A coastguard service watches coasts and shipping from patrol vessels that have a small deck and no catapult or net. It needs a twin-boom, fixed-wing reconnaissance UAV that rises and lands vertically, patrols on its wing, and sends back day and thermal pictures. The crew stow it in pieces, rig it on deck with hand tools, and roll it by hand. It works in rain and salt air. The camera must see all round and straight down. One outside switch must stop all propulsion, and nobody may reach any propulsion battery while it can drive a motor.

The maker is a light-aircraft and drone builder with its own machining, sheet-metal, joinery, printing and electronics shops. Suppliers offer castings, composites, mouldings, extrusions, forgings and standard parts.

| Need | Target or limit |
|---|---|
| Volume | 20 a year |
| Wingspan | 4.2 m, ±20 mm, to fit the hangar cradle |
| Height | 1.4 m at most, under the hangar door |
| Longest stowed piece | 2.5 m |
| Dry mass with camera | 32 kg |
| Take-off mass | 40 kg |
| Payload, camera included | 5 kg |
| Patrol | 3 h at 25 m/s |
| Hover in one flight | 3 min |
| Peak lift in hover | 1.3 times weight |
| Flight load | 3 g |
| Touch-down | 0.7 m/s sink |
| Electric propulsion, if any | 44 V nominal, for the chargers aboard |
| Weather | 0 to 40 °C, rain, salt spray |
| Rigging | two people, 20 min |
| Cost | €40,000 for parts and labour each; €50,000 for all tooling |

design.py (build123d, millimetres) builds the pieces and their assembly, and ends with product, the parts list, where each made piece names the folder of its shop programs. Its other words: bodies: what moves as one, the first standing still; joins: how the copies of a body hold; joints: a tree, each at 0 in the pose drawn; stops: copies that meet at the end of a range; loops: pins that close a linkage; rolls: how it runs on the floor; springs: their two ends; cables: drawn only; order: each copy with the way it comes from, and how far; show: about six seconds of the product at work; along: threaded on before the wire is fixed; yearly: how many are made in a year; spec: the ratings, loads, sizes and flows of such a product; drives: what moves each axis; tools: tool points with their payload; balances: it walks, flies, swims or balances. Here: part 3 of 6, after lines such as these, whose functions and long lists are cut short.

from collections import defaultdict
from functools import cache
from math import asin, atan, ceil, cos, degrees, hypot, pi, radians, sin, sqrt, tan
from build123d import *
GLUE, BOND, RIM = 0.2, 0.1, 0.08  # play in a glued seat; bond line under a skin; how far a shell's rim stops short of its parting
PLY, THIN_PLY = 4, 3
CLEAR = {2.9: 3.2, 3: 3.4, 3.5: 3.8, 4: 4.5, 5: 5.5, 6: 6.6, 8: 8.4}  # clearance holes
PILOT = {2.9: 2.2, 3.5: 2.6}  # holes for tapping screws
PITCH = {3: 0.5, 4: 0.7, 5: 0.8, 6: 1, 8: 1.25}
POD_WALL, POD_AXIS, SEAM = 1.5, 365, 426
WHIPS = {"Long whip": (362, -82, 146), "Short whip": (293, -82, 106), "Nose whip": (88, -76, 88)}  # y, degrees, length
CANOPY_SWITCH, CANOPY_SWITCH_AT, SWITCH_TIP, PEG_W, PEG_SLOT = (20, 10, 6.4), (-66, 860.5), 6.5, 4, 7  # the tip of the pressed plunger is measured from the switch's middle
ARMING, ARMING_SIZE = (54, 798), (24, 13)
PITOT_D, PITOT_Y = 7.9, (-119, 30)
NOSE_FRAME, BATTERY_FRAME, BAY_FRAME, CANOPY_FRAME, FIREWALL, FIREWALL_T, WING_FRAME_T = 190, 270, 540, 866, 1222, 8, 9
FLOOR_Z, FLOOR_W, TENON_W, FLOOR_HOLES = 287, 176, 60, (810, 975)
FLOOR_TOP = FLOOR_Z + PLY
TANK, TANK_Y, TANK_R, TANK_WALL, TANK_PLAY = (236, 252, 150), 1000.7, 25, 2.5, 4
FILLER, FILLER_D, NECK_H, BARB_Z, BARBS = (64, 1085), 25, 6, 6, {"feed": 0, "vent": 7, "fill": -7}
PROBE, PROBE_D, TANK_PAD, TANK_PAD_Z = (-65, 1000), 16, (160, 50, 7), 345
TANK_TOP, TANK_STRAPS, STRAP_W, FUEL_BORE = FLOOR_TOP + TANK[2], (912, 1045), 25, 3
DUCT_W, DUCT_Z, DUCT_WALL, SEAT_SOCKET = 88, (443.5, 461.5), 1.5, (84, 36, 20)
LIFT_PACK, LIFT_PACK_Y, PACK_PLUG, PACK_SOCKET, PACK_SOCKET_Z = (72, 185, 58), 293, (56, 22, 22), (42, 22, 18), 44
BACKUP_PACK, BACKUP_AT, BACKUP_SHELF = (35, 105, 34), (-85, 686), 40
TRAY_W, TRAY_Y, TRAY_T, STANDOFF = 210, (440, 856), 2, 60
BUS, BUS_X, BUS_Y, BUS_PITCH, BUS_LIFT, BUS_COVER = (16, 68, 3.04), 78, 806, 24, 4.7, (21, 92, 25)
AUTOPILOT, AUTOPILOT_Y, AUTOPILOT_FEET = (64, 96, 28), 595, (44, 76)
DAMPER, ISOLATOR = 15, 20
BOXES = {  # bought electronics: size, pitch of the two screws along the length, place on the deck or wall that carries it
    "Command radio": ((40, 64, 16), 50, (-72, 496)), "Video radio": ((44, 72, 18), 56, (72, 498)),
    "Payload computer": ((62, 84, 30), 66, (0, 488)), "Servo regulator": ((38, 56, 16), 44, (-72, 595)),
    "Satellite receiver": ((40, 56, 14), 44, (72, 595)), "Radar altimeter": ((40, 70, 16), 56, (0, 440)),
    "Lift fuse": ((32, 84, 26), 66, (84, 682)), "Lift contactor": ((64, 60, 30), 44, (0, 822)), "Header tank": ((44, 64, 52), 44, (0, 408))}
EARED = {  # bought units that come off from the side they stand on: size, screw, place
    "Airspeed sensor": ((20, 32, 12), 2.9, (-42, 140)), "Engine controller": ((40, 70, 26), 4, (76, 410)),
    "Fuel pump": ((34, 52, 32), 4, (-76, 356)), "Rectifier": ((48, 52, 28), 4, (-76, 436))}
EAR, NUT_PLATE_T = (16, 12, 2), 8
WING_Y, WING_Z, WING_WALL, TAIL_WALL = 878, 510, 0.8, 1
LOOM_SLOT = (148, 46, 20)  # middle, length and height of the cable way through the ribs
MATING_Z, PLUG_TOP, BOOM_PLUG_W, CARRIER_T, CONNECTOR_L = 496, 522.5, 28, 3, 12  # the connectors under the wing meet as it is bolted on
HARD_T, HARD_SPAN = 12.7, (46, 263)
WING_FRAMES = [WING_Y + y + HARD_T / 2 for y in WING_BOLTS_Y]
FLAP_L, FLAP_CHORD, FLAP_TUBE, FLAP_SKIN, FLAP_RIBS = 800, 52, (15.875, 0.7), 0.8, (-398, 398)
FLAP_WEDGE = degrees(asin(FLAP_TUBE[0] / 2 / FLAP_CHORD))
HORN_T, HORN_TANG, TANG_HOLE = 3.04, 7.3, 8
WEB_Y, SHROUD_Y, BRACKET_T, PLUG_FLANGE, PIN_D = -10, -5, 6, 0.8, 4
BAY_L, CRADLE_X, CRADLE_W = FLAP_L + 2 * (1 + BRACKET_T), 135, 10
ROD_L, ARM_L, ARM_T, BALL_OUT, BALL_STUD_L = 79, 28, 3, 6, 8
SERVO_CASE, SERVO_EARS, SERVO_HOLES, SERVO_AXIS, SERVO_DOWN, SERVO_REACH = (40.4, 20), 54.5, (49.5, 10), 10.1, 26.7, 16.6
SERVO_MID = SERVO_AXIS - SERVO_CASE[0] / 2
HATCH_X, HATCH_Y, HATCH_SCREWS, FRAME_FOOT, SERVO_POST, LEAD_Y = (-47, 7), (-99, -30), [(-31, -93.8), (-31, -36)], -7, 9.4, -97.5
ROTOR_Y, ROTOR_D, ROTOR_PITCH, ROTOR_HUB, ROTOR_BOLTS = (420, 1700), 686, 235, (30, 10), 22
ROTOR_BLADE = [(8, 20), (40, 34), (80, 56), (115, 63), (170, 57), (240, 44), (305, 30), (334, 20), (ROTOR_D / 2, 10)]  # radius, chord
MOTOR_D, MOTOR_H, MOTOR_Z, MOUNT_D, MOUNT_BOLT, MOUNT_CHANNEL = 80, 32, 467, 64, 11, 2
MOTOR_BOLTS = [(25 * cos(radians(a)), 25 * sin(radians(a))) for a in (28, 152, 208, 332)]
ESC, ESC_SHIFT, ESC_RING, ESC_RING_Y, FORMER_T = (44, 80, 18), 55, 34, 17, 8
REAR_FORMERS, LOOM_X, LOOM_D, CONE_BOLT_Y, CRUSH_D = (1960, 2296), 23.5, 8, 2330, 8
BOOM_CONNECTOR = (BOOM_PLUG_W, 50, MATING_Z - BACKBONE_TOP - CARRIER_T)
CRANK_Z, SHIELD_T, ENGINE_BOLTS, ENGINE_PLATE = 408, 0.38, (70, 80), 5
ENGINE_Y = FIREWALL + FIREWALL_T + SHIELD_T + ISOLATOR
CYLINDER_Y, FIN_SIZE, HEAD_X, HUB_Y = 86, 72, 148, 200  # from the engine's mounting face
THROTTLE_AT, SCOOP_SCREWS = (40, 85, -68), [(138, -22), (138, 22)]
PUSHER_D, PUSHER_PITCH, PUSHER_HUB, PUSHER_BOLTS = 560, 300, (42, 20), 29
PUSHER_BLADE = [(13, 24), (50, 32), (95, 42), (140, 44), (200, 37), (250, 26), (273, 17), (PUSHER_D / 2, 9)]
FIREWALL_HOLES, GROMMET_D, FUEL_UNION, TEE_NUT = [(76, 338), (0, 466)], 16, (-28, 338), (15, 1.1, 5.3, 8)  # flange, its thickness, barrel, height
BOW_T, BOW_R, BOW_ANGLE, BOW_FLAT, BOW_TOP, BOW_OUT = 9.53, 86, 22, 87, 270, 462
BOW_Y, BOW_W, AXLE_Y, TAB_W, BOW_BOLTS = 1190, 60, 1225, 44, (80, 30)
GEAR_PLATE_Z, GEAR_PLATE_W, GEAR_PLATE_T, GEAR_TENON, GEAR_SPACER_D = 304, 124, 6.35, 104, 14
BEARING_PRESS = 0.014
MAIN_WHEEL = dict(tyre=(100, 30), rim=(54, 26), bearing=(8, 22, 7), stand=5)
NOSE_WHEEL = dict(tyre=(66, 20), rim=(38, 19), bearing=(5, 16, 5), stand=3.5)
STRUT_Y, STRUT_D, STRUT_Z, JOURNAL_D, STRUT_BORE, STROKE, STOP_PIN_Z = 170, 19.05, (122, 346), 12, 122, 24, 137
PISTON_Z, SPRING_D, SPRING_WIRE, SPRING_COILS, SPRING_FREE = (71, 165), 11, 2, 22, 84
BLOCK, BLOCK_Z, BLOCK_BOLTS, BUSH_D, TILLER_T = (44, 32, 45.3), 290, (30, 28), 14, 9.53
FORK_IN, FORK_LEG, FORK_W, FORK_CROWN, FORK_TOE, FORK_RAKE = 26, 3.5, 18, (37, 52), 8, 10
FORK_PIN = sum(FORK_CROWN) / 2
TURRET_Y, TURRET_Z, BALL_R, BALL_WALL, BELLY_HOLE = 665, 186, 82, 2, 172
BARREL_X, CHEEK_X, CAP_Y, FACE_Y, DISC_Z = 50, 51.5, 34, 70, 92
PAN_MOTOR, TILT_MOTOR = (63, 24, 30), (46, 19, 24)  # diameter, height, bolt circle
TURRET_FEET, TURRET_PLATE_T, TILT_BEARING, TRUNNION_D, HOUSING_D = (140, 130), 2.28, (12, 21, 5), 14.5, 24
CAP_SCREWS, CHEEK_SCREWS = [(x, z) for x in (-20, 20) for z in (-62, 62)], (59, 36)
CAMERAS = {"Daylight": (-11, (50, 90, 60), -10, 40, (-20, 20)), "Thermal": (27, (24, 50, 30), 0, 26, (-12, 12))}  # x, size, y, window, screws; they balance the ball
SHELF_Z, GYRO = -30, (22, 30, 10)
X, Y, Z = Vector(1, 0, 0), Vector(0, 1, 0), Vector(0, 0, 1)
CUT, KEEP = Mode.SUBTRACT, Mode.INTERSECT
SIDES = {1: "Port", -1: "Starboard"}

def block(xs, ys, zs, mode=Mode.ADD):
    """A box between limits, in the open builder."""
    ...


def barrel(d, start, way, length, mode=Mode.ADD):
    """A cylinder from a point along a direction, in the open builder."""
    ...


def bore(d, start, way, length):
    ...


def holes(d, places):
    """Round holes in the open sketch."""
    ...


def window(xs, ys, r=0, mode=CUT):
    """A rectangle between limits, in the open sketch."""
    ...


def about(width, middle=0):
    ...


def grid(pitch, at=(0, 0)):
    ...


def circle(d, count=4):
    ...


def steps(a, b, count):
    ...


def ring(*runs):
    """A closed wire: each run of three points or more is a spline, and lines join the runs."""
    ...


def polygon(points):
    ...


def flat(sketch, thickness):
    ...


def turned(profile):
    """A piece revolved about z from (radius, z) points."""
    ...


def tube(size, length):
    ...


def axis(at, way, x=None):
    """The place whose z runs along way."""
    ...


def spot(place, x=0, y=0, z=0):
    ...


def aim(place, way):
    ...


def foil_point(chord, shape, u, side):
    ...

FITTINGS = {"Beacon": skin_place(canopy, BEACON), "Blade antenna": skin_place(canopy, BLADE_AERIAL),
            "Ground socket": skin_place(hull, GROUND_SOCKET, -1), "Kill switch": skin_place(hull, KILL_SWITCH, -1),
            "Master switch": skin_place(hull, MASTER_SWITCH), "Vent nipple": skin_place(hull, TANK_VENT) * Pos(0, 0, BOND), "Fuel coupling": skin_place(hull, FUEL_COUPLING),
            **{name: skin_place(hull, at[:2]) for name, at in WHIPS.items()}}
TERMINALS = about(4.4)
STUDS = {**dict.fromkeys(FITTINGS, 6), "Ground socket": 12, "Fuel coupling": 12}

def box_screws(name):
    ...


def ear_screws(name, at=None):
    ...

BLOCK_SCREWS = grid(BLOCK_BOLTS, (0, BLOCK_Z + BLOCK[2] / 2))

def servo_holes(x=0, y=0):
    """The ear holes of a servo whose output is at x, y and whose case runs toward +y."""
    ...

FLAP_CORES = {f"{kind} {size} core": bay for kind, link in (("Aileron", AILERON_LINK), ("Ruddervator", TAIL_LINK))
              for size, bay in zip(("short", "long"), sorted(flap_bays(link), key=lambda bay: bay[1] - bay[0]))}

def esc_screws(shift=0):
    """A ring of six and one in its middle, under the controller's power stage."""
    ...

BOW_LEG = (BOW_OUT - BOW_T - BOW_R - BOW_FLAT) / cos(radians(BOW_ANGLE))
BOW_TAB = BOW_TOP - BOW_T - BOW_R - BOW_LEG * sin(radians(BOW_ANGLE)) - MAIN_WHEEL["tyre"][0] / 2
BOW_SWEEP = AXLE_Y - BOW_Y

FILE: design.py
def make_main_bow():
    """Origin: the middle of the underside."""
    def bend(place, ys, angle):
        section = place * polygon([(0, y, z) for y, z in ((ys[0], 0), (ys[1], 0), (ys[1], BOW_T), (ys[0], BOW_T))])
        revolve(section, Axis(spot(place, z=-BOW_R), Y), angle)
        return place * Pos(0, 0, -BOW_R) * Rot(Y=angle) * Pos(0, 0, BOW_R)
    root, tip = about(BOW_W), about(TAB_W, BOW_SWEEP)
    with BuildSketch() as tab:
        with Locations((BOW_TAB, BOW_SWEEP)):
            Circle(TAB_W / 2)
        window((-TAB_W, 0), tip)
        window((0, BOW_TAB), tip, mode=Mode.ADD)
        holes(CLEAR[8], [(BOW_TAB, BOW_SWEEP)])
    with BuildPart() as half:
        block((0, BOW_FLAT), root, (0, BOW_T))
        leg = bend(Pos(BOW_FLAT, 0, 0), root, BOW_ANGLE)
        extrude(leg * polygon([(0, root[0]), (BOW_LEG, tip[0]), (BOW_LEG, tip[1]), (0, root[1])]), BOW_T)
        foot = bend(leg * Pos(BOW_LEG, 0, 0), tip, 90 - BOW_ANGLE)
        extrude(foot * tab.sketch, BOW_T, dir=X)
    with BuildPart() as bow:
        add(half.part)
        add(half.part.mirror(Plane.YZ))
        for x, y in grid(BOW_BOLTS):
            bore(CLEAR[6], (x, y, 0), Z, BOW_T)
    return bow.part


def make_gear_plate():
    with BuildSketch() as plate:
        window(about(GEAR_PLATE_W), (WING_FRAMES[1] + WING_FRAME_T, FIREWALL), mode=Mode.ADD)
        window(about(GEAR_TENON), (WING_FRAMES[1], FIREWALL + FIREWALL_T), mode=Mode.ADD)
        window(about(52), (WING_FRAMES[1] + 20, FIREWALL - 14), 10)
        holes(6, grid(BOW_BOLTS, (0, BOW_Y)))
    return flat(plate, GEAR_PLATE_T)


def sleeve(d, hole, length):
    edge = 0.3
    return turned([(hole / 2, 0), (d / 2 - edge, 0), (d / 2, edge), (d / 2, length - edge), (d / 2 - edge, length), (hole / 2, length)])


def make_gear_spacer():
    return sleeve(GEAR_SPACER_D, CLEAR[6], GEAR_PLATE_Z - BOW_TOP)


def hub_profile(wheel):
    """From the bore's shoulder out over one face: (radius, distance from the middle)."""
    (d, w), (_, seat, b) = wheel["rim"], wheel["bearing"]
    face, dish, seat = w / 2, w / 2 - 2, seat - BEARING_PRESS
    return [(seat / 2 - 2, dish - b), (seat / 2, dish - b), (seat / 2, dish - 0.4), (seat / 2 + 0.4, dish), (d / 2 - 5, dish), (d / 2 - 3, face), (d / 2 - 0.5, face), (d / 2, face - 0.5)]


def hub(wheel):
    side = hub_profile(wheel)
    return turned(side + [(r, -z) for r, z in side[::-1]])


def make_main_hub():
    return hub(MAIN_WHEEL)


def make_nose_hub():
    return hub(NOSE_WHEEL)


def spacer_sizes(wheel, inner):
    """Diameter, bore and length of the spacer between a wheel's bearings, or beside them."""
    d, _, b = wheel["bearing"]
    return d + 3.2, d + 0.2, wheel["rim"][1] - 4 - 2 * b if inner else wheel["stand"] + 2


def make_main_bearing_spacer():
    return sleeve(*spacer_sizes(MAIN_WHEEL, True))


def make_main_axle_spacer():
    return sleeve(*spacer_sizes(MAIN_WHEEL, False))


def make_nose_bearing_spacer():
    return sleeve(*spacer_sizes(NOSE_WHEEL, True))


def make_nose_axle_spacer():
    return sleeve(*spacer_sizes(NOSE_WHEEL, False))


STRUT_SHOULDER, STRUT_L = BLOCK_Z - 1 - STRUT_Z[0], STRUT_Z[1] - STRUT_Z[0]
STRUT_FLAT, STRUT_FLAT_W = JOURNAL_D / 2 - 0.8, 6.35


def strut_blank():
    r, j = STRUT_D / 2, JOURNAL_D / 2 - 0.02
    return turned([(JOURNAL_D / 2, 0), (r - 1, 0), (r, 1), (r, STRUT_SHOULDER), (j, STRUT_SHOULDER), (j, STRUT_L - 0.5), (j - 0.5, STRUT_L),
                   (0, STRUT_L), (0, STRUT_BORE), (JOURNAL_D / 2, STRUT_BORE)])


def make_nose_strut():
    with BuildPart() as strut:
        add(strut_blank())
        with BuildSketch(Plane.XZ):
            with Locations((0, STOP_PIN_Z - STRUT_Z[0] + STROKE / 2)):
                SlotOverall(STROKE + 3.2, 3.2, rotation=90)
        extrude(amount=STRUT_D, both=True, mode=CUT)
        block(about(20), (-20, -STRUT_FLAT), about(STRUT_FLAT_W, STRUT_L - TILLER_T / 2), CUT)  # the lip above it keeps the leg in
    return strut.part


FORK_PIN_Z = NOSE_WHEEL["tyre"][0] / 2 + FORK_PIN * cos(radians(FORK_RAKE))


def make_nose_piston():
    r, length = JOURNAL_D / 2 - 0.025, PISTON_Z[1] - PISTON_Z[0]
    with BuildPart() as piston:
        add(make_pin(2 * r, 0, length, 0.5))
        bore(3, (0, -r, STOP_PIN_Z - PISTON_Z[0]), Y, 2 * r)
        bore(3, (-r, 0, FORK_PIN_Z - PISTON_Z[0]), X, 2 * r)
    return piston.part


def make_nose_spring():
    return tube((SPRING_D, SPRING_WIRE), STRUT_Z[0] + STRUT_BORE - PISTON_Z[1])


def fork_face():
    with BuildSketch() as fork:
        window(about(FORK_IN + 2 * FORK_LEG), (-FORK_TOE, FORK_CROWN[1]), mode=Mode.ADD)
        fillet(fork.vertices().group_by(Axis.Y)[-1], 5)
        window(about(FORK_IN), (-30, FORK_CROWN[0]), 4)
    return fork


PISTON_WAY = Vector(0, cos(radians(FORK_RAKE)), -sin(radians(FORK_RAKE)))


def make_nose_fork():
    """Origin: the axle; y runs up the legs, z forward."""
    with BuildPart() as fork:
        extrude(fork_face().sketch, FORK_W / 2, both=True)
        bore(JOURNAL_D, Y * FORK_PIN - PISTON_WAY * 12, PISTON_WAY, 24)
        bore(3, (-20, FORK_PIN, 0), X, 40)
        bore(5.1, (-20, 0, 0), X, 40)
    return fork.part


def block_face():
    with BuildSketch() as face:
        window(about(BLOCK[0]), (NOSE_FRAME - STRUT_Y - BLOCK[1], NOSE_FRAME - STRUT_Y), mode=Mode.ADD)
        chamfer(face.vertices().group_by(Axis.Y)[0], 13)
    return face


BLOCK_THREAD = 9


def make_steering_block():
    with BuildPart() as piece:
        extrude(block_face().sketch, BLOCK[2])
        bore(BUSH_D, (0, 0, 0), Z, BLOCK[2])
        for x, z in BLOCK_SCREWS:
            bore(4, (x, NOSE_FRAME - STRUT_Y, z - BLOCK_Z), -Y, BLOCK_THREAD)
            bore(4 - PITCH[4], (x, NOSE_FRAME - STRUT_Y, z - BLOCK_Z), -Y, BLOCK_THREAD + 2)
    return piece.part


TILLER_D = 24


def make_tiller():
    with BuildSketch() as arm:
        Circle(TILLER_D / 2)
        with Locations((ARM_L / 2, 0)):
            SlotCenterToCenter(ARM_L, 11)
    with BuildPart() as tiller:
        extrude(arm.sketch, TILLER_T)
        bore(JOURNAL_D, (0, 0, 0), Z, TILLER_T)
        bore(3, (ARM_L, 0, 0), Z, TILLER_T)
        bore(4, (0, 0, TILLER_T / 2), -Y, TILLER_D)
    return tiller.part


# ---------------------------------------------------------------- turret; the lenses look along +y
def barrel_shell():
    with BuildPart() as shell:
        Sphere(BALL_R, rotation=(0, 90, 0))
        block(about(2 * BARREL_X), (-BALL_R, FACE_Y), about(200), KEEP)
        with BuildPart(mode=CUT):
            Sphere(BALL_R - BALL_WALL, rotation=(0, 90, 0))
            block(about(2 * BARREL_X - 6), (-BALL_R, FACE_Y - 3.5), about(200), KEEP)
        with BuildPart():
            for x, z in CAP_SCREWS:
                block(about(10, x), (CAP_Y - 12, CAP_Y + 16), (z * 0.92, z * 1.4))
            Sphere(BALL_R - 1, rotation=(0, 90, 0), mode=KEEP)
    return shell.part


def make_turret_ball():
    with BuildPart() as ball:
        add(barrel_shell())
        block(about(200), (CAP_Y, 100), about(200), CUT)
        bore(TRUNNION_D + GLUE, (-BARREL_X, 0, 0), X, 2)
        bore(LOOM_D + GLUE, (BARREL_X, 0, 0), -X, 120)
        for y, z in circle(TILT_MOTOR[2]):
            bore(CLEAR[3], (0, y, z), X, BALL_R)
            bore(6, (0, y, z), -X, BALL_R)  # way for the driver
        for x, z in CAP_SCREWS:
            bore(PILOT[2.9], (x, CAP_Y, z), -Y, 12)
    return ball.part


def make_turret_face():
    with BuildPart() as face:
        add(barrel_shell())
        block(about(200), (-100, CAP_Y), about(200), CUT)
        block(about(86), (-26, 58), (SHELF_Z - 3, SHELF_Z))
        block(about(40), (50, FACE_Y - 1), (SHELF_Z - 3, SHELF_Z))
        for x, size, y, glass, screws in CAMERAS.values():
            block(about(12, x), (screws[0] - 6, screws[1] + 6), (SHELF_Z - 3, -size[2] / 2))
            bore(glass - 3, (x, FACE_Y - 4, 0), Y, 4)
            bore(glass + GLUE, (x, FACE_Y - 2, 0), Y, 2)
            for at in screws:
                bore(CLEAR[3], (x, at, -size[2] / 2), -Z, 20)
                bore(6.5, (x, at, -size[2] / 2 - 3), -Z, 16)
        for x, z in CAP_SCREWS:
            bore(CLEAR[2.9], (x, CAP_Y, z), Y, 30)
            bore(6.2, (x, CAP_Y + 3, z), Y, 30)
    return face.part


def cheek():
    def body(r):
        with BuildPart() as solid:
            with BuildSketch(Plane.XZ):
                Circle(r)
                window((0, r), (0, DISC_Z), mode=Mode.ADD)
                window((-r, 0), about(4 * r))
            revolve(axis=Axis.Z)
        return solid.part.rotate(Axis.Z, 180)
    with BuildPart() as piece:
        add(body(BALL_R))
        add(body(BALL_R - BALL_WALL), mode=CUT)
        with BuildPart():
            for y in about(2 * CHEEK_SCREWS[1]):
                block((CHEEK_X, BALL_R), about(10, y), (DISC_Z - 14, DISC_Z))
            block((CHEEK_X, CHEEK_X + 2), about(2 * BALL_R), (26, DISC_Z - 12))
            add(body(BALL_R - 1), mode=KEEP)
        block((-100, CHEEK_X), about(200), about(300), CUT)
        for y in about(2 * CHEEK_SCREWS[1]):
            bore(PILOT[2.9], (CHEEK_SCREWS[0], y, DISC_Z), -Z, 10)
    return piece.part


def make_motor_cheek():
    seat = BARREL_X + TILT_MOTOR[1]
    with BuildPart() as piece:
        add(cheek())
        with BuildPart():
            barrel(34, (seat, 0, 0), X, 14)
            Sphere(BALL_R - 1, mode=KEEP, rotation=(0, 0, 180))
        for y, z in circle(TILT_MOTOR[2]):
            bore(CLEAR[3], (seat, y, z), X, 20)
            bore(6.2, (seat + 4, y, z), X, 20)
    return piece.part


def make_bearing_cheek():
    with BuildPart() as piece:
        add(cheek().mirror(Plane.YZ))
        with BuildPart():
            block((-CHEEK_X, -CHEEK_X - 7.5), about(30), (-BALL_R, 30))
            Sphere(BALL_R - 1, mode=KEEP)
        bore(HOUSING_D + GLUE, (-CHEEK_X, 0, 0), -X, 8)
    return piece.part


def make_tilt_trunnion():
    """z = 0 is the shoulder of its bearing."""
    r, w = TILT_BEARING[0] / 2 - 0.015, TILT_BEARING[2]
    return turned([(LOOM_D / 2, -4), (TRUNNION_D / 2, -4), (TRUNNION_D / 2, 0), (r, 0), (r, w - 0.3), (r - 0.3, w), (LOOM_D / 2, w)])


def make_tilt_housing():
    r, w = (TILT_BEARING[1] - BEARING_PRESS) / 2, TILT_BEARING[2]
    return turned([(r, 0.3), (r + 0.3, 0), (HOUSING_D / 2, 0), (HOUSING_D / 2, w + 2), (9, w + 2), (9, w), (r, w)])


CHEEK_HOLES = grid([2 * v for v in CHEEK_SCREWS])


def make_pan_disc():
    with BuildSketch() as disc:
        Circle(BALL_R)
        holes(8.1, [(0, 0)])
        holes(CLEAR[3], circle(PAN_MOTOR[2]))
        holes(CLEAR[2.9], CHEEK_HOLES)
    return flat(disc, PLY)


def make_turret_plate():
    with BuildSketch() as plate:
        Circle(PAN_MOTOR[0] / 2 + 4)
        for s in SIDES:
            SlotCenterToCenter(hypot(*TURRET_FEET), 20, rotation=s * degrees(atan(TURRET_FEET[1] / TURRET_FEET[0])))
        holes(22, [(0, 0)])
        holes(CLEAR[3], circle(PAN_MOTOR[2]))
        holes(CLEAR[4], grid(TURRET_FEET))
    return flat(plate, TURRET_PLATE_T)


# ---------------------------------------------------------------- bought units
def propeller(blade, pitch, hub_size, bolts, d, hand):
    """Two blades along y; hand = 1 lifts toward +z when it turns anticlockwise about z."""
    sections = []
    for r, chord in blade:
        twist = min(degrees(atan(pitch / (2 * pi * r))), 22) * min(r / 60, 1) ** 2
        shape = (max(0.08, 0.7 * hub_size[1] / chord * (blade[0][0] / r) ** 0.4), 0.03)
        runs = [[foil_point(chord, shape, 0.97 * s * s, side) - X * (0.45 * chord) for s in steps(0, 1, 8)] for side in (1, -1)]
        sections.append(ring(*[[(hand * q.X, r, q.Y + hub_size[1] / 2) for q in (p.rotate(Axis.Z, -twist) for p in run)] for run in (runs[0][::-1], runs[1])]))
    one = Solid.make_loft(sections)
    with BuildPart() as piece:
        barrel(hub_size[0], (0, 0, 0), Z, hub_size[1])
        add([one, one.rotate(Axis.Z, 180)])
        bore(10.05, (0, 0, 0), Z, hub_size[1])
        for x, y in circle(bolts):
            bore(d + 0.2, (x, y, 0), Z, hub_size[1])
    return piece.part


def make_anticlockwise_rotor():
    return propeller(ROTOR_BLADE, ROTOR_PITCH, ROTOR_HUB, ROTOR_BOLTS, 3, 1)


def make_clockwise_rotor():
    return propeller(ROTOR_BLADE, ROTOR_PITCH, ROTOR_HUB, ROTOR_BOLTS, 3, -1)


def make_pusher_propeller():
    """Fitted with its +z toward the engine."""
    return propeller(PUSHER_BLADE, PUSHER_PITCH, PUSHER_HUB, PUSHER_BOLTS, 5, -1)


def make_lift_motor_stator():
    with BuildPart() as stator:
        add(turned([(5.1, 0), (MOTOR_D / 2 - 2, 0), (MOTOR_D / 2, 2), (MOTOR_D / 2, 6), (14, 7), (14, 24), (5.1, 24)]))
        with BuildSketch(Plane.XY.offset(9)):
            Circle(MOTOR_D / 2 - 4.5)
            Circle(13, mode=CUT)
            with PolarLocations(MOTOR_D / 2 - 8, 24):
                Rectangle(12, 2.5, mode=CUT)
        extrude(amount=12)
        block(about(10), (22, 31), (-10, 0))  # the leads' boot
        for x, y in MOTOR_BOLTS:
            bore(4, (x, y, 0), Z, 6)
    return stator.part


def make_lift_motor_magnet_ring():
    r = MOTOR_D / 2
    return turned([(r - 4, 7), (r, 7), (r, 19), (r - 4, 19)])


def make_lift_motor_rotor():
    r = MOTOR_D / 2
    with BuildPart() as rotor:
        add(turned([(0, 2), (5, 2), (5, 24.2), (r - 5, 24.2), (r - 4, 19), (r, 19), (r, 24), (r - 4, 27.5), (17, 31), (16, MOTOR_H), (5, MOTOR_H), (5, MOTOR_H + 11), (0, MOTOR_H + 11)]))
        for x, y in circle(ROTOR_BOLTS):
            bore(3, (x, y, MOTOR_H), -Z, 6.5)
    return rotor.part


def cased(size, screws, d=3, deep=6):
    """A unit in a case, standing on z = 0, with tapped holes in its base."""
    with BuildPart() as unit:
        with BuildSketch():
            RectangleRounded(*size[:2], 3)
        extrude(amount=size[2])
        chamfer(unit.edges().group_by(Axis.Z)[-1], 1)
        for x, y in screws:
            bore(d, (x, y, 0), Z, deep)
    return unit.part


def unit_screws(name):
    return [(0, y) for y in about(BOXES[name][1])]


def fins(size):
    for x in steps(*about(size[0] - 14), 5):
        block(about(2.5, x), about(size[1]), (size[2] * 0.7, size[2]), CUT)


def make_unit(name):
    with BuildPart() as unit:
        add(cased(BOXES[name][0], unit_screws(name), deep=8))
        if name in ("Payload computer", "Video radio", "Servo regulator"):
            fins(BOXES[name][0])
    return unit.part


def make_eared_unit(name):
    size, d, _ = EARED[name]
    with BuildSketch() as ears:
        RectangleRounded(EAR[0], size[1] + 2 * EAR[1], 4)
        holes(CLEAR[d], ear_screws(name, (0, 0)))
    with BuildPart() as unit:
        add(cased(size, []))
        extrude(ears.sketch, EAR[2])
        if name == "Rectifier":
            fins(size)
    return unit.part


def make_gimbal_controller():
    return cased(GYRO, [])


def make_speed_controller():
    return cased(ESC, esc_screws())


def make_autopilot():
    with BuildPart() as unit:
        add(cased((*AUTOPILOT[:2], 14), grid(AUTOPILOT_FEET), 4, 11))
        block(about(40), about(40), (14, AUTOPILOT[2]))
    return unit.part


def make_lift_battery():
    with BuildPart() as pack:
        add(cased(LIFT_PACK, []))
        block(about(PACK_SOCKET[0]), about(2 * PACK_SOCKET[1], LIFT_PACK[1] / 2), about(PACK_SOCKET[2], PACK_SOCKET_Z), CUT)
    return pack.part


def make_pack_plug():
    with BuildPart() as plug:
        block(about(PACK_PLUG[0]), (0, PACK_PLUG[1]), about(PACK_PLUG[2]))
        chamfer(plug.edges().filter_by(Axis.X), 1.5)
        block(about(PACK_SOCKET[0] - 0.1), (0.5 - PACK_SOCKET[1], 0), about(PACK_SOCKET[2] - 0.1))
    return plug.part


def make_backup_battery():
    return cased(BACKUP_PACK, [])


def strap(size, r, shelf=(FLOOR_W, PLY)):
    """Webbing round a load and the shelf under it, drawn in x and z from the shelf's top."""
    with BuildSketch() as load:
        window(about(size[0]), (0, size[2]), r, Mode.ADD)
        window(about(shelf[0] + 0.6), (-shelf[1], 0), 0.5, Mode.ADD)
    with BuildSketch() as inside:
        make_hull(load.sketch.edges())
    with BuildSketch() as band:
        add(offset(inside.sketch, 1.2, mode=Mode.PRIVATE))
        add(inside.sketch, mode=CUT)
    return flat(band, STRAP_W)


def make_tank_strap():
    return strap(TANK, TANK_R - 0.2)


def make_lift_battery_strap():
    return strap((2 * LIFT_PACK[0] + 2, *LIFT_PACK[1:]), 1)


def make_backup_battery_strap():
    return strap(BACKUP_PACK, 1, (BACKUP_SHELF, TRAY_T))


def make_tank_stopper():
    """Its draw screw swells it under the neck. The pick-up ends in a felt filter on the floor; all three barbs point aft."""
    wall = NECK_H + TANK_WALL
    low, r = TANK_WALL + 1.5 - TANK[2] - NECK_H, FILLER_D / 2 + 0.3
    with BuildPart() as stopper:
        add(turned([(0, low), (6, low), (6, low + 20), (2.5, low + 20), (2.5, -wall - 7), (r - 1, -wall - 7), (r + 1, -wall - 4), (r + 1, -wall - 2), (r, -wall - 0.5),
                    (r, 0), (17, 0), (17, 2), (13, 2), (13, BARB_Z + 5), (0, BARB_Z + 5)]))
        barrel(7, (0, -7, BARB_Z + 5), Z, 3)
        for name, x in BARBS.items():
            mouth = low if name == "feed" else -wall - 7
            barrel(5, (x, 0, BARB_Z), Y, 22)
            bore(FUEL_BORE, (x, 0, mouth), Z, BARB_Z + FUEL_BORE / 2 + 0.5 - mouth)
            bore(FUEL_BORE - 0.2, (x, 0, BARB_Z), Y, 22)
    return stopper.part


def make_fuel_probe():
    r, low = PROBE_D / 2 + 0.3, TANK_WALL + 3 - TANK[2]
    return turned([(0, low), (3, low), (3, -9), (r - 1, -9), (r, -6), (r, 0), (12, 0), (12, 16), (0, 16)])


UNION_SHANK, UNION_ELBOW = 18, (9, 14)  # the elbow's height and reach

def make_fuel_union():
    """z = 0 lies on the heat shield; the aft barb points along +x."""
    (high, reach), low = UNION_ELBOW, -UNION_SHANK - 8
    with BuildPart() as union:
        add(turned([(0, low), (2, low), (2, -UNION_SHANK), (3, -UNION_SHANK), (3, 0), (6, 0), (6, high + 4), (0, high + 4)]))
        barrel(4, (0, 0, high), X, reach)
        bore(2.6, (0, 0, low), Z, high + 2 - low)
        bore(2.4, (0, 0, high), X, reach)
    return union.part


def make_fuel_coupling():
    return fitting([(9, 0), (9, 3), (5, 3), (5, 1), (0, 1)], STUDS["Fuel coupling"])


def make_vent_nipple():
    with BuildPart() as nipple:
        add(fitting([(5, 0), (5, 2), (2.5, 2), (2.5, 5), (0, 5)]))
        bore(2, (0, 0, -10), Z, 15)
    return nipple.part


def make_pitot_probe():
    """With one barb for the ram pressure and one for the static."""
    length = PITOT_Y[1] - PITOT_Y[0]
    with BuildPart() as probe:
        add(make_pin(PITOT_D, 0, length, 1))
        bore(3, (0, 0, 0), Z, 20)
        for x in TERMINALS:
            barrel(2, (x, 0, length - 1), Z, 7)
    return probe.part


def make_engine_case():
    """Opposed twin; origin on the crankshaft's axis in the mounting face."""
    with BuildPart() as case:
        with BuildSketch(Plane.XZ):
            RectangleRounded(ENGINE_BOLTS[0] + 22, ENGINE_BOLTS[1] + 22, 11)
            holes(CLEAR[6], grid(ENGINE_BOLTS))
        extrude(amount=-ENGINE_PLATE)
        barrel(52, (0, 0, 0), Y, HUB_Y - 52)
        barrel(72, (0, CYLINDER_Y - 44, 0), Y, 88)
        barrel(78, (0, HUB_Y - 58, 0), Y, 8)  # generator stator
        barrel(50, (-HEAD_X, CYLINDER_Y, 0), X, 2 * HEAD_X)
        for s in SIDES:
            for x in range(48, 128, 8):
                with BuildSketch(Plane.YZ.offset(s * x)):
                    window(about(FIN_SIZE, CYLINDER_Y), about(FIN_SIZE), 10, Mode.ADD)
                extrude(amount=s * 2.5)
            block((s * 128, s * HEAD_X), about(FIN_SIZE - 12, CYLINDER_Y), about(FIN_SIZE))
            block((s * 70, s * 100), about(30, CYLINDER_Y), (-48, -20))  # exhaust port
            for x, y in SCOOP_SCREWS:
                bore(4, (s * x, CYLINDER_Y + y, FIN_SIZE / 2), -Z, 9)
        x, y, z = THROTTLE_AT
        barrel(34, (0, y, z - 22), Z, -z)
        barrel(12, (0, y, z), X, x - ARM_T - 0.5)
        bore(6.1, (x, y, z), -X, 14)
        ears = x - SERVO_REACH
        block((ears - 6, ears), (y - ROD_L - 19, y - 16), (z - 14, z + 15))  # servo bracket
        block((ears - 6, ears), (0, y - 16), (z + 14, -20))
        block((ears - 7, ears), about(SERVO_CASE[0] + 0.6, y - ROD_L - SERVO_MID), about(SERVO_CASE[1] + 0.6, z), CUT)
        for dz, dy in servo_holes(z, y - ROD_L):
            bore(4, (ears, dy, dz), -X, 6)
        bore(15.1, (0, HUB_Y, 0), -Y, HUB_Y - 20)
    return case.part


def make_engine_crankshaft():
    with BuildPart() as shaft:
        add(turned([(0, 22), (7.5, 22), (7.5, HUB_Y - 49.5), (44, HUB_Y - 49.5), (44, HUB_Y - 30), (40, HUB_Y - 26), (21, HUB_Y - 26), (21, HUB_Y), (5, HUB_Y), (5, HUB_Y + 24), (0, HUB_Y + 24)]))
        for x, y in circle(PUSHER_BOLTS):
            bore(5, (x, y, HUB_Y), -Z, 14)
    return shaft.part


def make_engine_silencer():
    with BuildPart() as can:
        barrel(44, (0, -28, -70), Y, 106)
        fillet(can.edges().filter_by(GeomType.CIRCLE), 8)
        barrel(18, (0, 0, -48), -Z, 8)
        barrel(14, (0, 58, -70), -Z, 52)
        bore(12, (0, 58, -122), Z, 25)
    return can.part


def make_engine_plug_cap():
    return turned([(0, 0), (9, 0), (9, 8), (11, 8), (11, 32), (8, 36), (0, 36)])


def make_engine_air_filter():
    return turned([(0, 0), (24, 0), (26, 3), (26, 22), (20, 30), (0, 30)])


def lever(hub_d, hub_t, hole):
    """An arm along -x, its outer face at z = 0, tapped for a ball stud."""
    with BuildPart() as arm:
        with BuildSketch():
            with Locations((-ARM_L / 2, 0)):
                SlotCenterToCenter(ARM_L, 8)
        extrude(amount=-ARM_T)
        barrel(hub_d, (0, 0, 0), -Z, hub_t)
        bore(3, (-ARM_L, 0, 0), -Z, ARM_T)
        if hole:
            bore(hole, (0, 0, -hub_t), Z, hub_t - 1.2)
    return arm.part


def make_engine_throttle_lever():
    with BuildPart() as arm:
        add(lever(12, ARM_T + 0.3, 0))
        barrel(6, (0, 0, 0), -Z, 13.5)
    return arm.part


def make_servo_case():
    """Standard size; the ears' underside is z = 0."""
    with BuildPart() as case:
        with BuildSketch(Plane.XY.offset(-SERVO_DOWN)):
            window(about(SERVO_CASE[0], SERVO_MID), about(SERVO_CASE[1]), 1, Mode.ADD)
        extrude(amount=SERVO_DOWN + 10)
        with BuildSketch():
            window(about(SERVO_EARS, SERVO_MID), about(SERVO_CASE[1]), 1.6, Mode.ADD)
            holes(4.4, grid(SERVO_HOLES, (SERVO_MID, 0)))
        extrude(amount=2.5)
        barrel(13, (0, 0, 10), Z, 1.6)
        bore(6, (0, 0, 9.6), Z, 2)
    return case.part


def make_servo_output():
    """The 25-tooth spline with its aluminium arm; the arm's outer face is z = 0."""
    with BuildPart() as output:
        add(lever(12, 4.8, 0))
        barrel(5.9, (0, 0, 0), -Z, SERVO_REACH - 9.7)
        barrel(5.4, (0, 0, 0), Z, 1.5)
    return output.part


def make_ball_stud():
    with BuildPart() as stud:
        with Locations((0, 0, BALL_OUT)):
            Sphere(2.9)
        barrel(3, (0, 0, -BALL_STUD_L), Z, BALL_STUD_L + BALL_OUT)
        with BuildSketch():
            RegularPolygon(2.75, 6, major_radius=False)
        extrude(amount=2)
    return stud.part


LINK_L, PUSHROD_L = 18, 60


def make_ball_socket():
    with BuildPart() as socket:
        barrel(8.4, (0, 0, -2), Z, 5.8)
        barrel(5.6, (0, 0, 0.5), X, LINK_L)
        Sphere(2.95, mode=CUT)
        bore(4.6, (0, 0, 0), -Z, 4)
        bore(3, (LINK_L, 0, 0.5), -X, 10)
    return socket.part


def make_pushrod():
    return make_pin(3, -PUSHROD_L, 0)


def gimbal_half(motor, low, high, bore_d):
    with BuildPart() as half:
        barrel(motor[0], (0, 0, low), Z, high - low)
        bore(bore_d, (0, 0, low), Z, high - low)
        for x, y in circle(motor[2]):
            bore(3, (x, y, high if low else 0), -Z if low else Z, 6)
    return half.part


def make_pan_motor_rotor():
    return gimbal_half(PAN_MOTOR, 0, 12, 13)


def make_pan_motor_stator():
    return gimbal_half(PAN_MOTOR, 12.1, PAN_MOTOR[1], 13)


def make_tilt_motor_rotor():
    return gimbal_half(TILT_MOTOR, 0, 9, 7)


def make_tilt_motor_stator():
    return gimbal_half(TILT_MOTOR, 9.1, TILT_MOTOR[1], 7)


def make_slip_ring_case():
    return turned([(4.05, -20), (6.2, -20), (6.2, 0), (10.5, 0), (10.5, 2), (6.2, 2), (6.2, 10), (0, 10), (0, 0), (4.05, 0)])


def make_slip_ring_rotor():
    low = -PAN_MOTOR[1] - PLY - 7
    return turned([(0, low), (4, low), (4, -0.1), (0, -0.1)])


def camera(kind):
    _, size, y, glass, screws = CAMERAS[kind]
    with BuildPart() as unit:
        block(about(size[0]), about(size[1], y), about(size[2]))
        barrel(glass - 4, (0, y, 0), Y, FACE_Y - 5 - y)
        for at in screws:
            bore(3, (0, at, -size[2] / 2), Z, 6)
    return unit.part


def make_daylight_camera():
    return camera("Daylight")


def make_thermal_camera():
    return camera("Thermal")


def make_window(kind):
    r = CAMERAS[kind][3] / 2
    return turned([(0, 0), (r, 0), (r, 2), (0, 2)])


def make_tyre(wheel):
    (d, w), rim = wheel["tyre"], wheel["rim"][0]
    with BuildPart() as tyre:
        with BuildSketch(Plane.XZ) as section:
            window((rim / 2 + 0.03, d / 2), about(w), mode=Mode.ADD)
            fillet(section.vertices().group_by(Axis.X)[-1], 0.36 * w)
            chamfer(section.vertices().group_by(Axis.X)[0], 1.5)
        revolve(axis=Axis.Z)
    return tyre.part


def make_bearing(size, outer):
    d, outside, w = size
    return tube((outside, 0.32 * (outside - d)), w) if outer else tube((d + 0.32 * (outside - d), 0.16 * (outside - d)), w)


def make_steering_bush():
    r = BUSH_D / 2 + 0.02
    return turned([(6.02, -11), (r - 0.3, -11), (r, -10.5), (r, 0), (10, 0), (10, 1), (6.02, 1)])


def make_damper():
    with BuildPart() as damper:
        barrel(DAMPER, (0, 0, 0), Z, DAMPER)
        barrel(4, (0, 0, -10), Z, DAMPER + 20)
    return damper.part


def make_engine_isolator():
    with BuildPart() as isolator:
        barrel(ISOLATOR, (0, 0, 0), Z, ISOLATOR)
        barrel(6, (0, 0, -18), Z, ISOLATOR + 36)
    return isolator.part


def fitting(profile, d=6):
    """Stands on a skin at z = 0, with a threaded stud through it."""
    return turned([(0, -10), (d / 2, -10), (d / 2, 0), *profile])


def terminals(poles=1):
    for x, y in [(v, 0) for v in TERMINALS] + [(0, v) for v in TERMINALS] * (poles - 1):
        barrel(1.2, (x, y, -10), -Z, 4)


def make_blade_antenna():
    with BuildPart() as antenna:
        add(fitting([(12, 0), (12, 4), (0, 4)]))
        for z, y, size in ((4, 0, (8.5, 11)), (160, 17, (5, 6.5))):
            with BuildSketch(Plane.XY.offset(z)):
                with Locations((0, y)):
                    Ellipse(*size)
        loft()
    return antenna.part


def make_whip(name):
    base = 13 if name == "Nose whip" else 6
    down = aim(FITTINGS[name].inverse(), -Z)
    with BuildPart() as whip:
        add(fitting([(base, 0), (base, 8), (4, 14), (0, 14)]))
        barrel(4, (0, 0, 9), down, WHIPS[name][2] - 9)
        barrel(6, Z * 9 + down * (WHIPS[name][2] - 34), down, 26)
    return whip.part


def make_beacon():
    with BuildPart() as lamp:
        add(fitting([(16, 0), (16, 2), (0, 2)]))
        terminals()
        with BuildPart():
            with Locations((0, 0, -7)):
                Sphere(15)
            block(about(40), about(40), (1, 10), KEEP)
    return lamp.part


def make_ground_socket():
    return fitting([(10, 0), (10, 6), (7, 6), (7, 1), (0, 1)], STUDS["Ground socket"])


def toggle(poles):
    with BuildPart() as switch:
        add(fitting([(6.5, 0), (6.5, 2), (3.5, 2), (3.5, 6), (0, 6)]))
        barrel(3.5, (0, 0, 4), (0, 0.5, 1), 16)
        terminals(poles)
    return switch.part


def make_kill_switch():
    return toggle(2)


def make_master_switch():
    return toggle(1)


def make_satellite_antenna():
    return turned([(0, 0), (21, 0), (21, 40), (14, 52), (0, 52)])


def make_arming_socket():
    with BuildPart() as socket:
        block(*(about(v) for v in ARMING_SIZE), (-20, 16))
        block(*(about(v + 5) for v in ARMING_SIZE), (0, 2))
        block(*(about(v - 3) for v in ARMING_SIZE), (6, 16), CUT)
    return socket.part


def make_canopy_switch():
    """Drawn pressed; its plunger points forward."""
    with BuildPart() as switch:
        add(cased(CANOPY_SWITCH, []))
        barrel(2.5, (0, 1 - CANOPY_SWITCH[1] / 2, CANOPY_SWITCH[2] / 2), -Y, SWITCH_TIP + 1 - CANOPY_SWITCH[1] / 2)
    return switch.part


def make_arming_plug():
    with BuildPart() as plug:
        block(*(about(v - 3.1) for v in ARMING_SIZE), (6, 16))
        block(*(about(v) for v in ARMING_SIZE), (16, 37))
        fillet(plug.edges().filter_by(Axis.Y).group_by(Axis.Z)[-1], 6)
    return plug.part


def grommet(d, hole, length):
    r = d / 2 + 0.15
    return turned([(hole / 2, -length), (r - 0.5, -length), (r, 0.6 - length), (r, 0), (0.65 * d, 0), (0.65 * d, 1.2), (hole / 2, 1.2)])


def make_firewall_grommet():
    return grommet(GROMMET_D, 12.8, FIREWALL_T + 2)


def make_loom_bush():
    return grommet(LOOM_D, 6.6, HARD_T + 1)


def make_trunnion_bush():
    return grommet(LOOM_D, 6.6, TILT_BEARING[2] + 4)


def make_cable_lug():
    with BuildPart() as lug:
        block(about(11), (-6, 13), (0, 1.5))
        barrel(10, (0, 11, 0), Z, 16)
        bore(5.3, (0, 0, 0), Z, 2)
    return lug.part


# Connectors meet face to face, their contacts and guide pins left out
def make_boom_connector():
    return cased(BOOM_CONNECTOR, [])


def make_boom_plug():
    return cased((BOOM_PLUG_W, SEAT_SOCKET[1], PLUG_TOP - MATING_Z), [])


def make_seat_socket():
    return cased(SEAT_SOCKET, [])


def make_seat_plug():
    return cased((*SEAT_SOCKET[:2], PLUG_TOP - MATING_Z), [])


def make_wing_connector():
    with BuildSketch() as face:
        RectangleRounded(LOOM_SLOT[1] - GLUE, LOOM_SLOT[2] - GLUE, 5)
    return flat(face, CONNECTOR_L)


def make_tail_connector():
    return make_pin(LOOM_D - GLUE, 0, CONNECTOR_L)


# ---------------------------------------------------------------- standard parts
HEADS = {"ISO4762": {3: (5.5, 3), 4: (7, 4), 5: (8.5, 5), 6: (10, 6), 8: (13, 8)},
         "ISO7380": {3: (5.7, 1.65), 4: (7.6, 2.2), 5: (9.5, 2.75), 6: (10.5, 3.3), 8: (14, 4.4)},
         "TAPPING": {2.9: (5.5, 2.4), 3.5: (6.6, 2.9)}}
NUTS = {"ISO10511": {3: (5.5, 4), 4: (7, 5), 5: (8, 6.2), 6: (10, 7), 8: (13, 9.2)}, "ISO4032": {5: (8, BUS_LIFT)}, "ISO4035": {3: (5.5, 1.5), 12: (18, 6)}}
WASHERS = {3: (3.2, 7, 0.5), 4: (4.3, 9, 0.8), 5: (5.3, 10, 1), 6: (6.4, 12, 1.6)}


def make_screw(kind, d, length):
    head, h = HEADS[kind][d]
    top = [(head / 2, 0.9 * h), (0.45 * head, h)] if kind == "ISO4762" else [(head / 2, 0.2 * h), (0.42 * head, 0.65 * h), (0.3 * head, h)]
    tip = (0.1 * d, 0.8 * d) if kind == "TAPPING" else (0.38 * d, 0.12 * d)
    with BuildPart() as screw:
        add(turned([(0, -length), (tip[0], -length), (d / 2, tip[1] - length), (d / 2, 0), (head / 2, 0), *top, (0, h)]))
        with BuildSketch(Plane.XY.offset(h)):
            RegularPolygon((0.4 if kind == "ISO4762" else 0.3) * d, 6, major_radius=False)
        extrude(amount=-0.55 * h, mode=CUT)
    return screw.part


def hexagon(flats, height, d):
    with BuildSketch() as face:
        RegularPolygon(flats / 2, 6, major_radius=False)
        Circle(d / 2, mode=CUT)
    return flat(face, height)


def make_nut(kind, d):
    return hexagon(*NUTS[kind][d], d)


def make_washer(d):
    hole, outside, thickness = WASHERS[d]
    return tube((outside, (outside - hole) / 2), thickness)


def make_standoff(d, length):
    flats, deep = {3: 5.5, 4: 7}[d], min(10, length / 2)
    with BuildPart() as standoff:
        barrel(1.18 * flats, (0, 0, 0), Z, length)
        chamfer(standoff.edges().filter_by(GeomType.CIRCLE), 0.08 * flats)
        with BuildSketch():
            RegularPolygon(flats / 2, 6, major_radius=False, rotation=30)
        extrude(amount=length, mode=KEEP)
        for z in (0, length - deep):
            bore(d, (0, 0, z), Z, deep)
    return standoff.part


def make_pin(d, low, high, edge=0.3):
    return turned([(0, low), (d / 2 - edge, low), (d / 2, low + edge), (d / 2, high - edge), (d / 2 - edge, high), (0, high)])


def make_insert():
    return turned([(2, -8), (2.5, -8), (2.5, 0), (2, 0)])


def make_tee_nut():
    """Its four prongs are left out"""
    flange, t, shank, height = TEE_NUT
    return turned([(2, t - height), (shank / 2, t - height), (shank / 2, 0), (flange / 2, 0), (flange / 2, t), (2, t)])


# ---------------------------------------------------------------- places, joins and the order of assembly
PLACES, BODIES, PIECES = defaultdict(list), defaultdict(list), {}
JOINS, JOINTS, DRIVES, LOOPS, CABLES, ORDER = [], [], [], [], [], []
FIXED, HERE, OVER = "airframe", Pos(0, 0, 0), Rot(X=180)
WING, ENGINE, TURRET = Pos(0, WING_Y, WING_Z), Pos(0, ENGINE_Y, CRANK_Z), Pos(0, TURRET_Y, TURRET_Z)
FASTENERS = {"ISO4762": "Socket screw", "ISO7380": "Button screw", "TAPPING": "Tapping screw", "ISO10511": "Lock nut", "ISO4032": "Nut", "ISO4035": "Thin nut", "ISO7089": "Washer"}


def listed(v):
    return [round(c, 5) for c in Vector(v)]


def put(name, place, body=FIXED):
    PLACES[name].append(place)
    BODIES[body].append(f"{name}-{len(PLACES[name])}")
    return BODIES[body][-1]


def join(copy, others, how="glue"):
    JOINS.extend([copy, other, how] for other in others)


def step(order, copies, way=None, travel=0):
    order.append({"put": copies, **({"from": listed(way), "travel": travel} if travel else {})})


def fit(order, name, place, way=None, travel=0, to=(), how="glue", body=FIXED):
    """One copy, brought in from a direction and joined to others."""
    copy = put(name, place, body)
    join(copy, to, how)
    step(order, [copy], way, travel)
    return copy


def fit_group(order, name, inner, way, travel):
    ORDER.append({"group": name, "steps": inner})
    step(order, ["@" + name], way, travel)


def seats(frame, points, z, up=True):
    return [frame * Pos(x, y, z) * (HERE if up else OVER) for x, y in points]


def fasteners(order, kind, size, places, travel, body):
    name = f"{FASTENERS[kind]} {size}"
    PIECES[name] = {"bought": f"{kind} {size}"}
    step(order, [put(name, place, body) for place in places], aim(places[0], Z), travel)


def washers(order, d, places):
    """Under heads and nuts that bear on plywood; gives back the seats on top of them."""
    fasteners(order, "ISO7089", f"M{d}", places, 16, FIXED)
    return [place * Pos(0, 0, WASHERS[d][2]) for place in places]


def screws(order, d, length, places, body=FIXED, kind="ISO4762"):
    kind = "TAPPING" if d in PILOT else kind
    fasteners(order, kind, f"{'' if d in PILOT else 'M'}{d}x{length}", places, length + 1, body)


def nuts(order, d, places, body=FIXED, kind="ISO10511", travel=16):
    fasteners(order, kind, "M12x1" if d == 12 else f"M{d}", places, travel, body)


def hinge(name, on, moves, place, way=Z, travel=None):
    JOINTS.append({"name": name, "type": "hinge", "on": on, "moves": moves, "at": listed(place.position), "axis": listed(aim(place, way)), **({"range": travel} if travel else {})})


def drive(name, by, rated, peak, speed):
    DRIVES.append({"joint": name, "by": by, "rated": rated, "peak": peak, "speed": speed})


def across_y(y, thickness, x=0):
    """The place of a piece drawn in x and z, with its front face at y."""
    return axis((x, y + thickness, 0), -Y, X)


def across_x(x, thickness):
    """The place of a rib with its middle at x."""
    return axis((x - thickness / 2, 0, 0), X, Y)


def skin_fitting(order, name, sealed_to=()):
    place, d = FITTINGS[name], STUDS[name]
    fit(order, name, place, aim(place, Z), 15, sealed_to)
    nuts(order, d, seats(place, [(0, 0)], -POD_WALL - 0.004 * d * d, False), kind="ISO4035" if d > 6 else "ISO10511")


def boxed_unit(order, name, wall, thickness, length):
    """Wall is the face that carries the unit, in the coordinates of its screw holes."""
    fit(order, name, wall * Pos(*BOXES[name][2]) * Rot(Z=90 * (name == "Radar altimeter")), aim(wall, Z), 6)
    heads = seats(wall, box_screws(name), -thickness, False)
    screws(order, 3, length, washers(order, 3, heads) if thickness == PLY else heads)


def servo(order, name, frame, side, travel, d, length, way=X):
    """A servo ROD_L ahead of a driven axis, which is the frame's x; both arms point along -z."""
    out = X * side
    ears = frame * axis((-side * SERVO_REACH, -ROD_L, 0), out, -Y)
    arm = frame * axis((0, -ROD_L, 0), out, Z)
    parts = [put("Servo case", ears), put("Servo output", arm, name + " arm")]
    step(order, parts, aim(frame, way), 45)
    screws(order, d, length, seats(ears, grid(SERVO_HOLES, (SERVO_MID, 0)), 2.5))
    hinge(name, FIXED, name + " arm", frame * Pos(0, -ROD_L, 0), X, [-travel, travel])
    drive(name, parts, 1.07, 3.2, 400)


def pushrod(order, name, frame, side, lever_t=ARM_T):
    """The rod and ball links that close the parallelogram."""
    rod, out, inner, backs = name + " rod", X * side, [], []
    fit(inner, "Pushrod", frame * axis((side * (BALL_OUT + 0.5), (PUSHROD_L - ROD_L) / 2, -ARM_L), Y), body=rod)
    for y, along, body, t in ((-ROD_L, Y, name + " arm", ARM_T), (0, -Y, name, lever_t)):
        stud = frame * axis((0, y, -ARM_L), out, along)
        nuts(inner, 3, [stud * axis((LINK_L + 1.5, 0, BALL_OUT + 0.5), -X, Y)], rod, "ISO4035")
        step(inner, [put("Ball stud", stud, body), put("Ball socket", stud * Pos(0, 0, BALL_OUT), rod)], aim(frame, -along), 12)
        backs += [(stud * Pos(0, 0, -t) * OVER, body)] * (body != "nose steering")  # the tiller is tapped for the stud's whole length
    fit_group(order, rod, inner, aim(frame, out), BALL_STUD_L + 1)
    for place, body in backs:
        nuts(order, 3, [place], body, travel=BALL_STUD_L - ARM_T + 1)
    hinge(name + " ball link", name + " arm", rod, frame * Pos(side * BALL_OUT, -ROD_L, -ARM_L), X)
    hinge(name + " pivot", FIXED, name, frame, X)
    LOOPS.append({"between": [rod, name], "at": listed(spot(frame, side * BALL_OUT, 0, -ARM_L)), "axis": listed(aim(frame, X))})


def control_surface(order, name, frame, link, side, web, travel):
    """Fits the servo on its cover and hangs the surface; frame is the middle of the hinge, link the place of the horn along it."""
    piece, body = name
    at, hatch, inner, r = frame * Pos(link, 0, 0), [], [], FLAP_TUBE[0] / 2
    fit(hatch, piece + " servo cover", at)
    servo(hatch, body, at, side, travel, 3.5, 9.5, Z)
    fit_group(order, body + " servo", hatch, aim(frame, -Z), 40)
    screws(order, 2.9, 9.5, seats(at, [(side * x, y) for x, y in HATCH_SCREWS], FRAME_FOOT - 2, False))
    for x in about(2 * CRADLE_X):
        fit(order, "Hinge cradle", frame * across_x(x, CRADLE_W), aim(frame, Y), 10, [web])
    aileron, aft = "aileron" in body, aim(frame, Y)
    tube_copy = fit(inner, "Flap tube" if aileron else "Ruddervator tube", frame * axis((-side * FLAP_L / 2, 0, 0), X * side, Y), body=body)
    ribs = [fit(inner, "Flap horn", frame * across_x(link - side * HORN_T / 2, HORN_T), aft, 20, [tube_copy], body=body)]
    for foam, bay in FLAP_CORES.items():
        if foam.startswith("Aileron") == aileron:
            ribs.append(fit(inner, foam, frame * across_x(side * sum(bay) / 2, bay[1] - bay[0]), aft, 10, [tube_copy], body=body))
    ribs += [fit(inner, "Flap rib", frame * across_x(x, THIN_PLY), aft, 10, [tube_copy], body=body) for x in FLAP_RIBS]
    fit(inner, "Flap upper skin", frame * Rot(X=-FLAP_WEDGE) * Pos(0, 0, r), aim(frame, Z), 10, ribs, body=body)
    lower = frame * Rot(X=FLAP_WEDGE) * (Pos(0, 0, -r - FLAP_SKIN) if side > 0 else Pos(0, 0, -r) * Rot(Y=180))
    fit(inner, "Aileron lower skin" if aileron else "Ruddervator lower skin", lower, aim(frame, -Z), 35, ribs, body=body)
    for s in SIDES:
        out = aim(frame, X * s)
        fit(inner, "Hinge plug", frame * axis((s * FLAP_L / 2, 0, 0), X * s), out, 14, [tube_copy], body=body)
        pin = fit(inner, "Hinge pin", frame * axis((s * BAY_L / 2, 0, 0), -X * s), out, 12)
        fit(inner, "Hinge bracket", frame * across_x(s * (BAY_L - BRACKET_T) / 2, BRACKET_T), out, 8, [pin, web])
    fit_group(order, body, inner, aim(frame, Y), 40)
    pushrod(order, body, at, side, HORN_T)


def wheel(name, kind, place, on):
    """A wheel on its two bearings; place is its middle, with z along the axle."""
    size, inner = {"Main": MAIN_WHEEL, "Nose": NOSE_WHEEL}[kind], []
    (_, _, b), gap = size["bearing"], spacer_sizes(size, True)[2]
    hub_copy = fit(inner, kind + " hub", place, body=name)
    for s, face in ((1, place), (-1, place * OVER)):
        rings = [put(f"{kind} bearing outer ring", face * Pos(0, 0, gap / 2), name), put(f"{kind} bearing inner ring", face * Pos(0, 0, gap / 2), on)]
        join(rings[0], [hub_copy], "press")
        step(inner, rings, aim(face, Z), 12)
        if s > 0:
            fit(inner, kind + " bearing spacer", place * Pos(0, 0, -gap / 2), aim(place, -Z), 22, body=on)
    tyre = fit(inner, kind + " tyre", place, aim(place, Z), 32, [hub_copy], body=name)
    hinge(name, on, name, Pos(place.position), X)
    return inner, tyre


# The pod
def strap_down(order, name, ys, loads, x=0, z=FLOOR_TOP):
    for y in ys:
        copy = put(name, Pos(0, 0, z) * across_y(y - STRAP_W / 2, STRAP_W, x))
        join(copy, loads, "tie")
        order.append({"put": [copy], "in_place": "tied"})


PACK_X, PACK_END, PACK_Z = LIFT_PACK[0] / 2 + 1, LIFT_PACK_Y + LIFT_PACK[1] / 2, FLOOR_TOP + PACK_SOCKET_Z


def batteries():
    packs = [fit(ORDER, "Lift battery", Pos(s * PACK_X, LIFT_PACK_Y, FLOOR_TOP), Z, 150) for s in SIDES]
    strap_down(ORDER, "Lift battery strap", about(LIFT_PACK[1] / 2, LIFT_PACK_Y), ["Floor-1", *packs])
    for s, pack in zip(SIDES, packs):
        fit(ORDER, "Pack plug", Pos(s * PACK_X, PACK_END, PACK_Z), Y, PACK_SOCKET[1] + 1, [pack], "press")
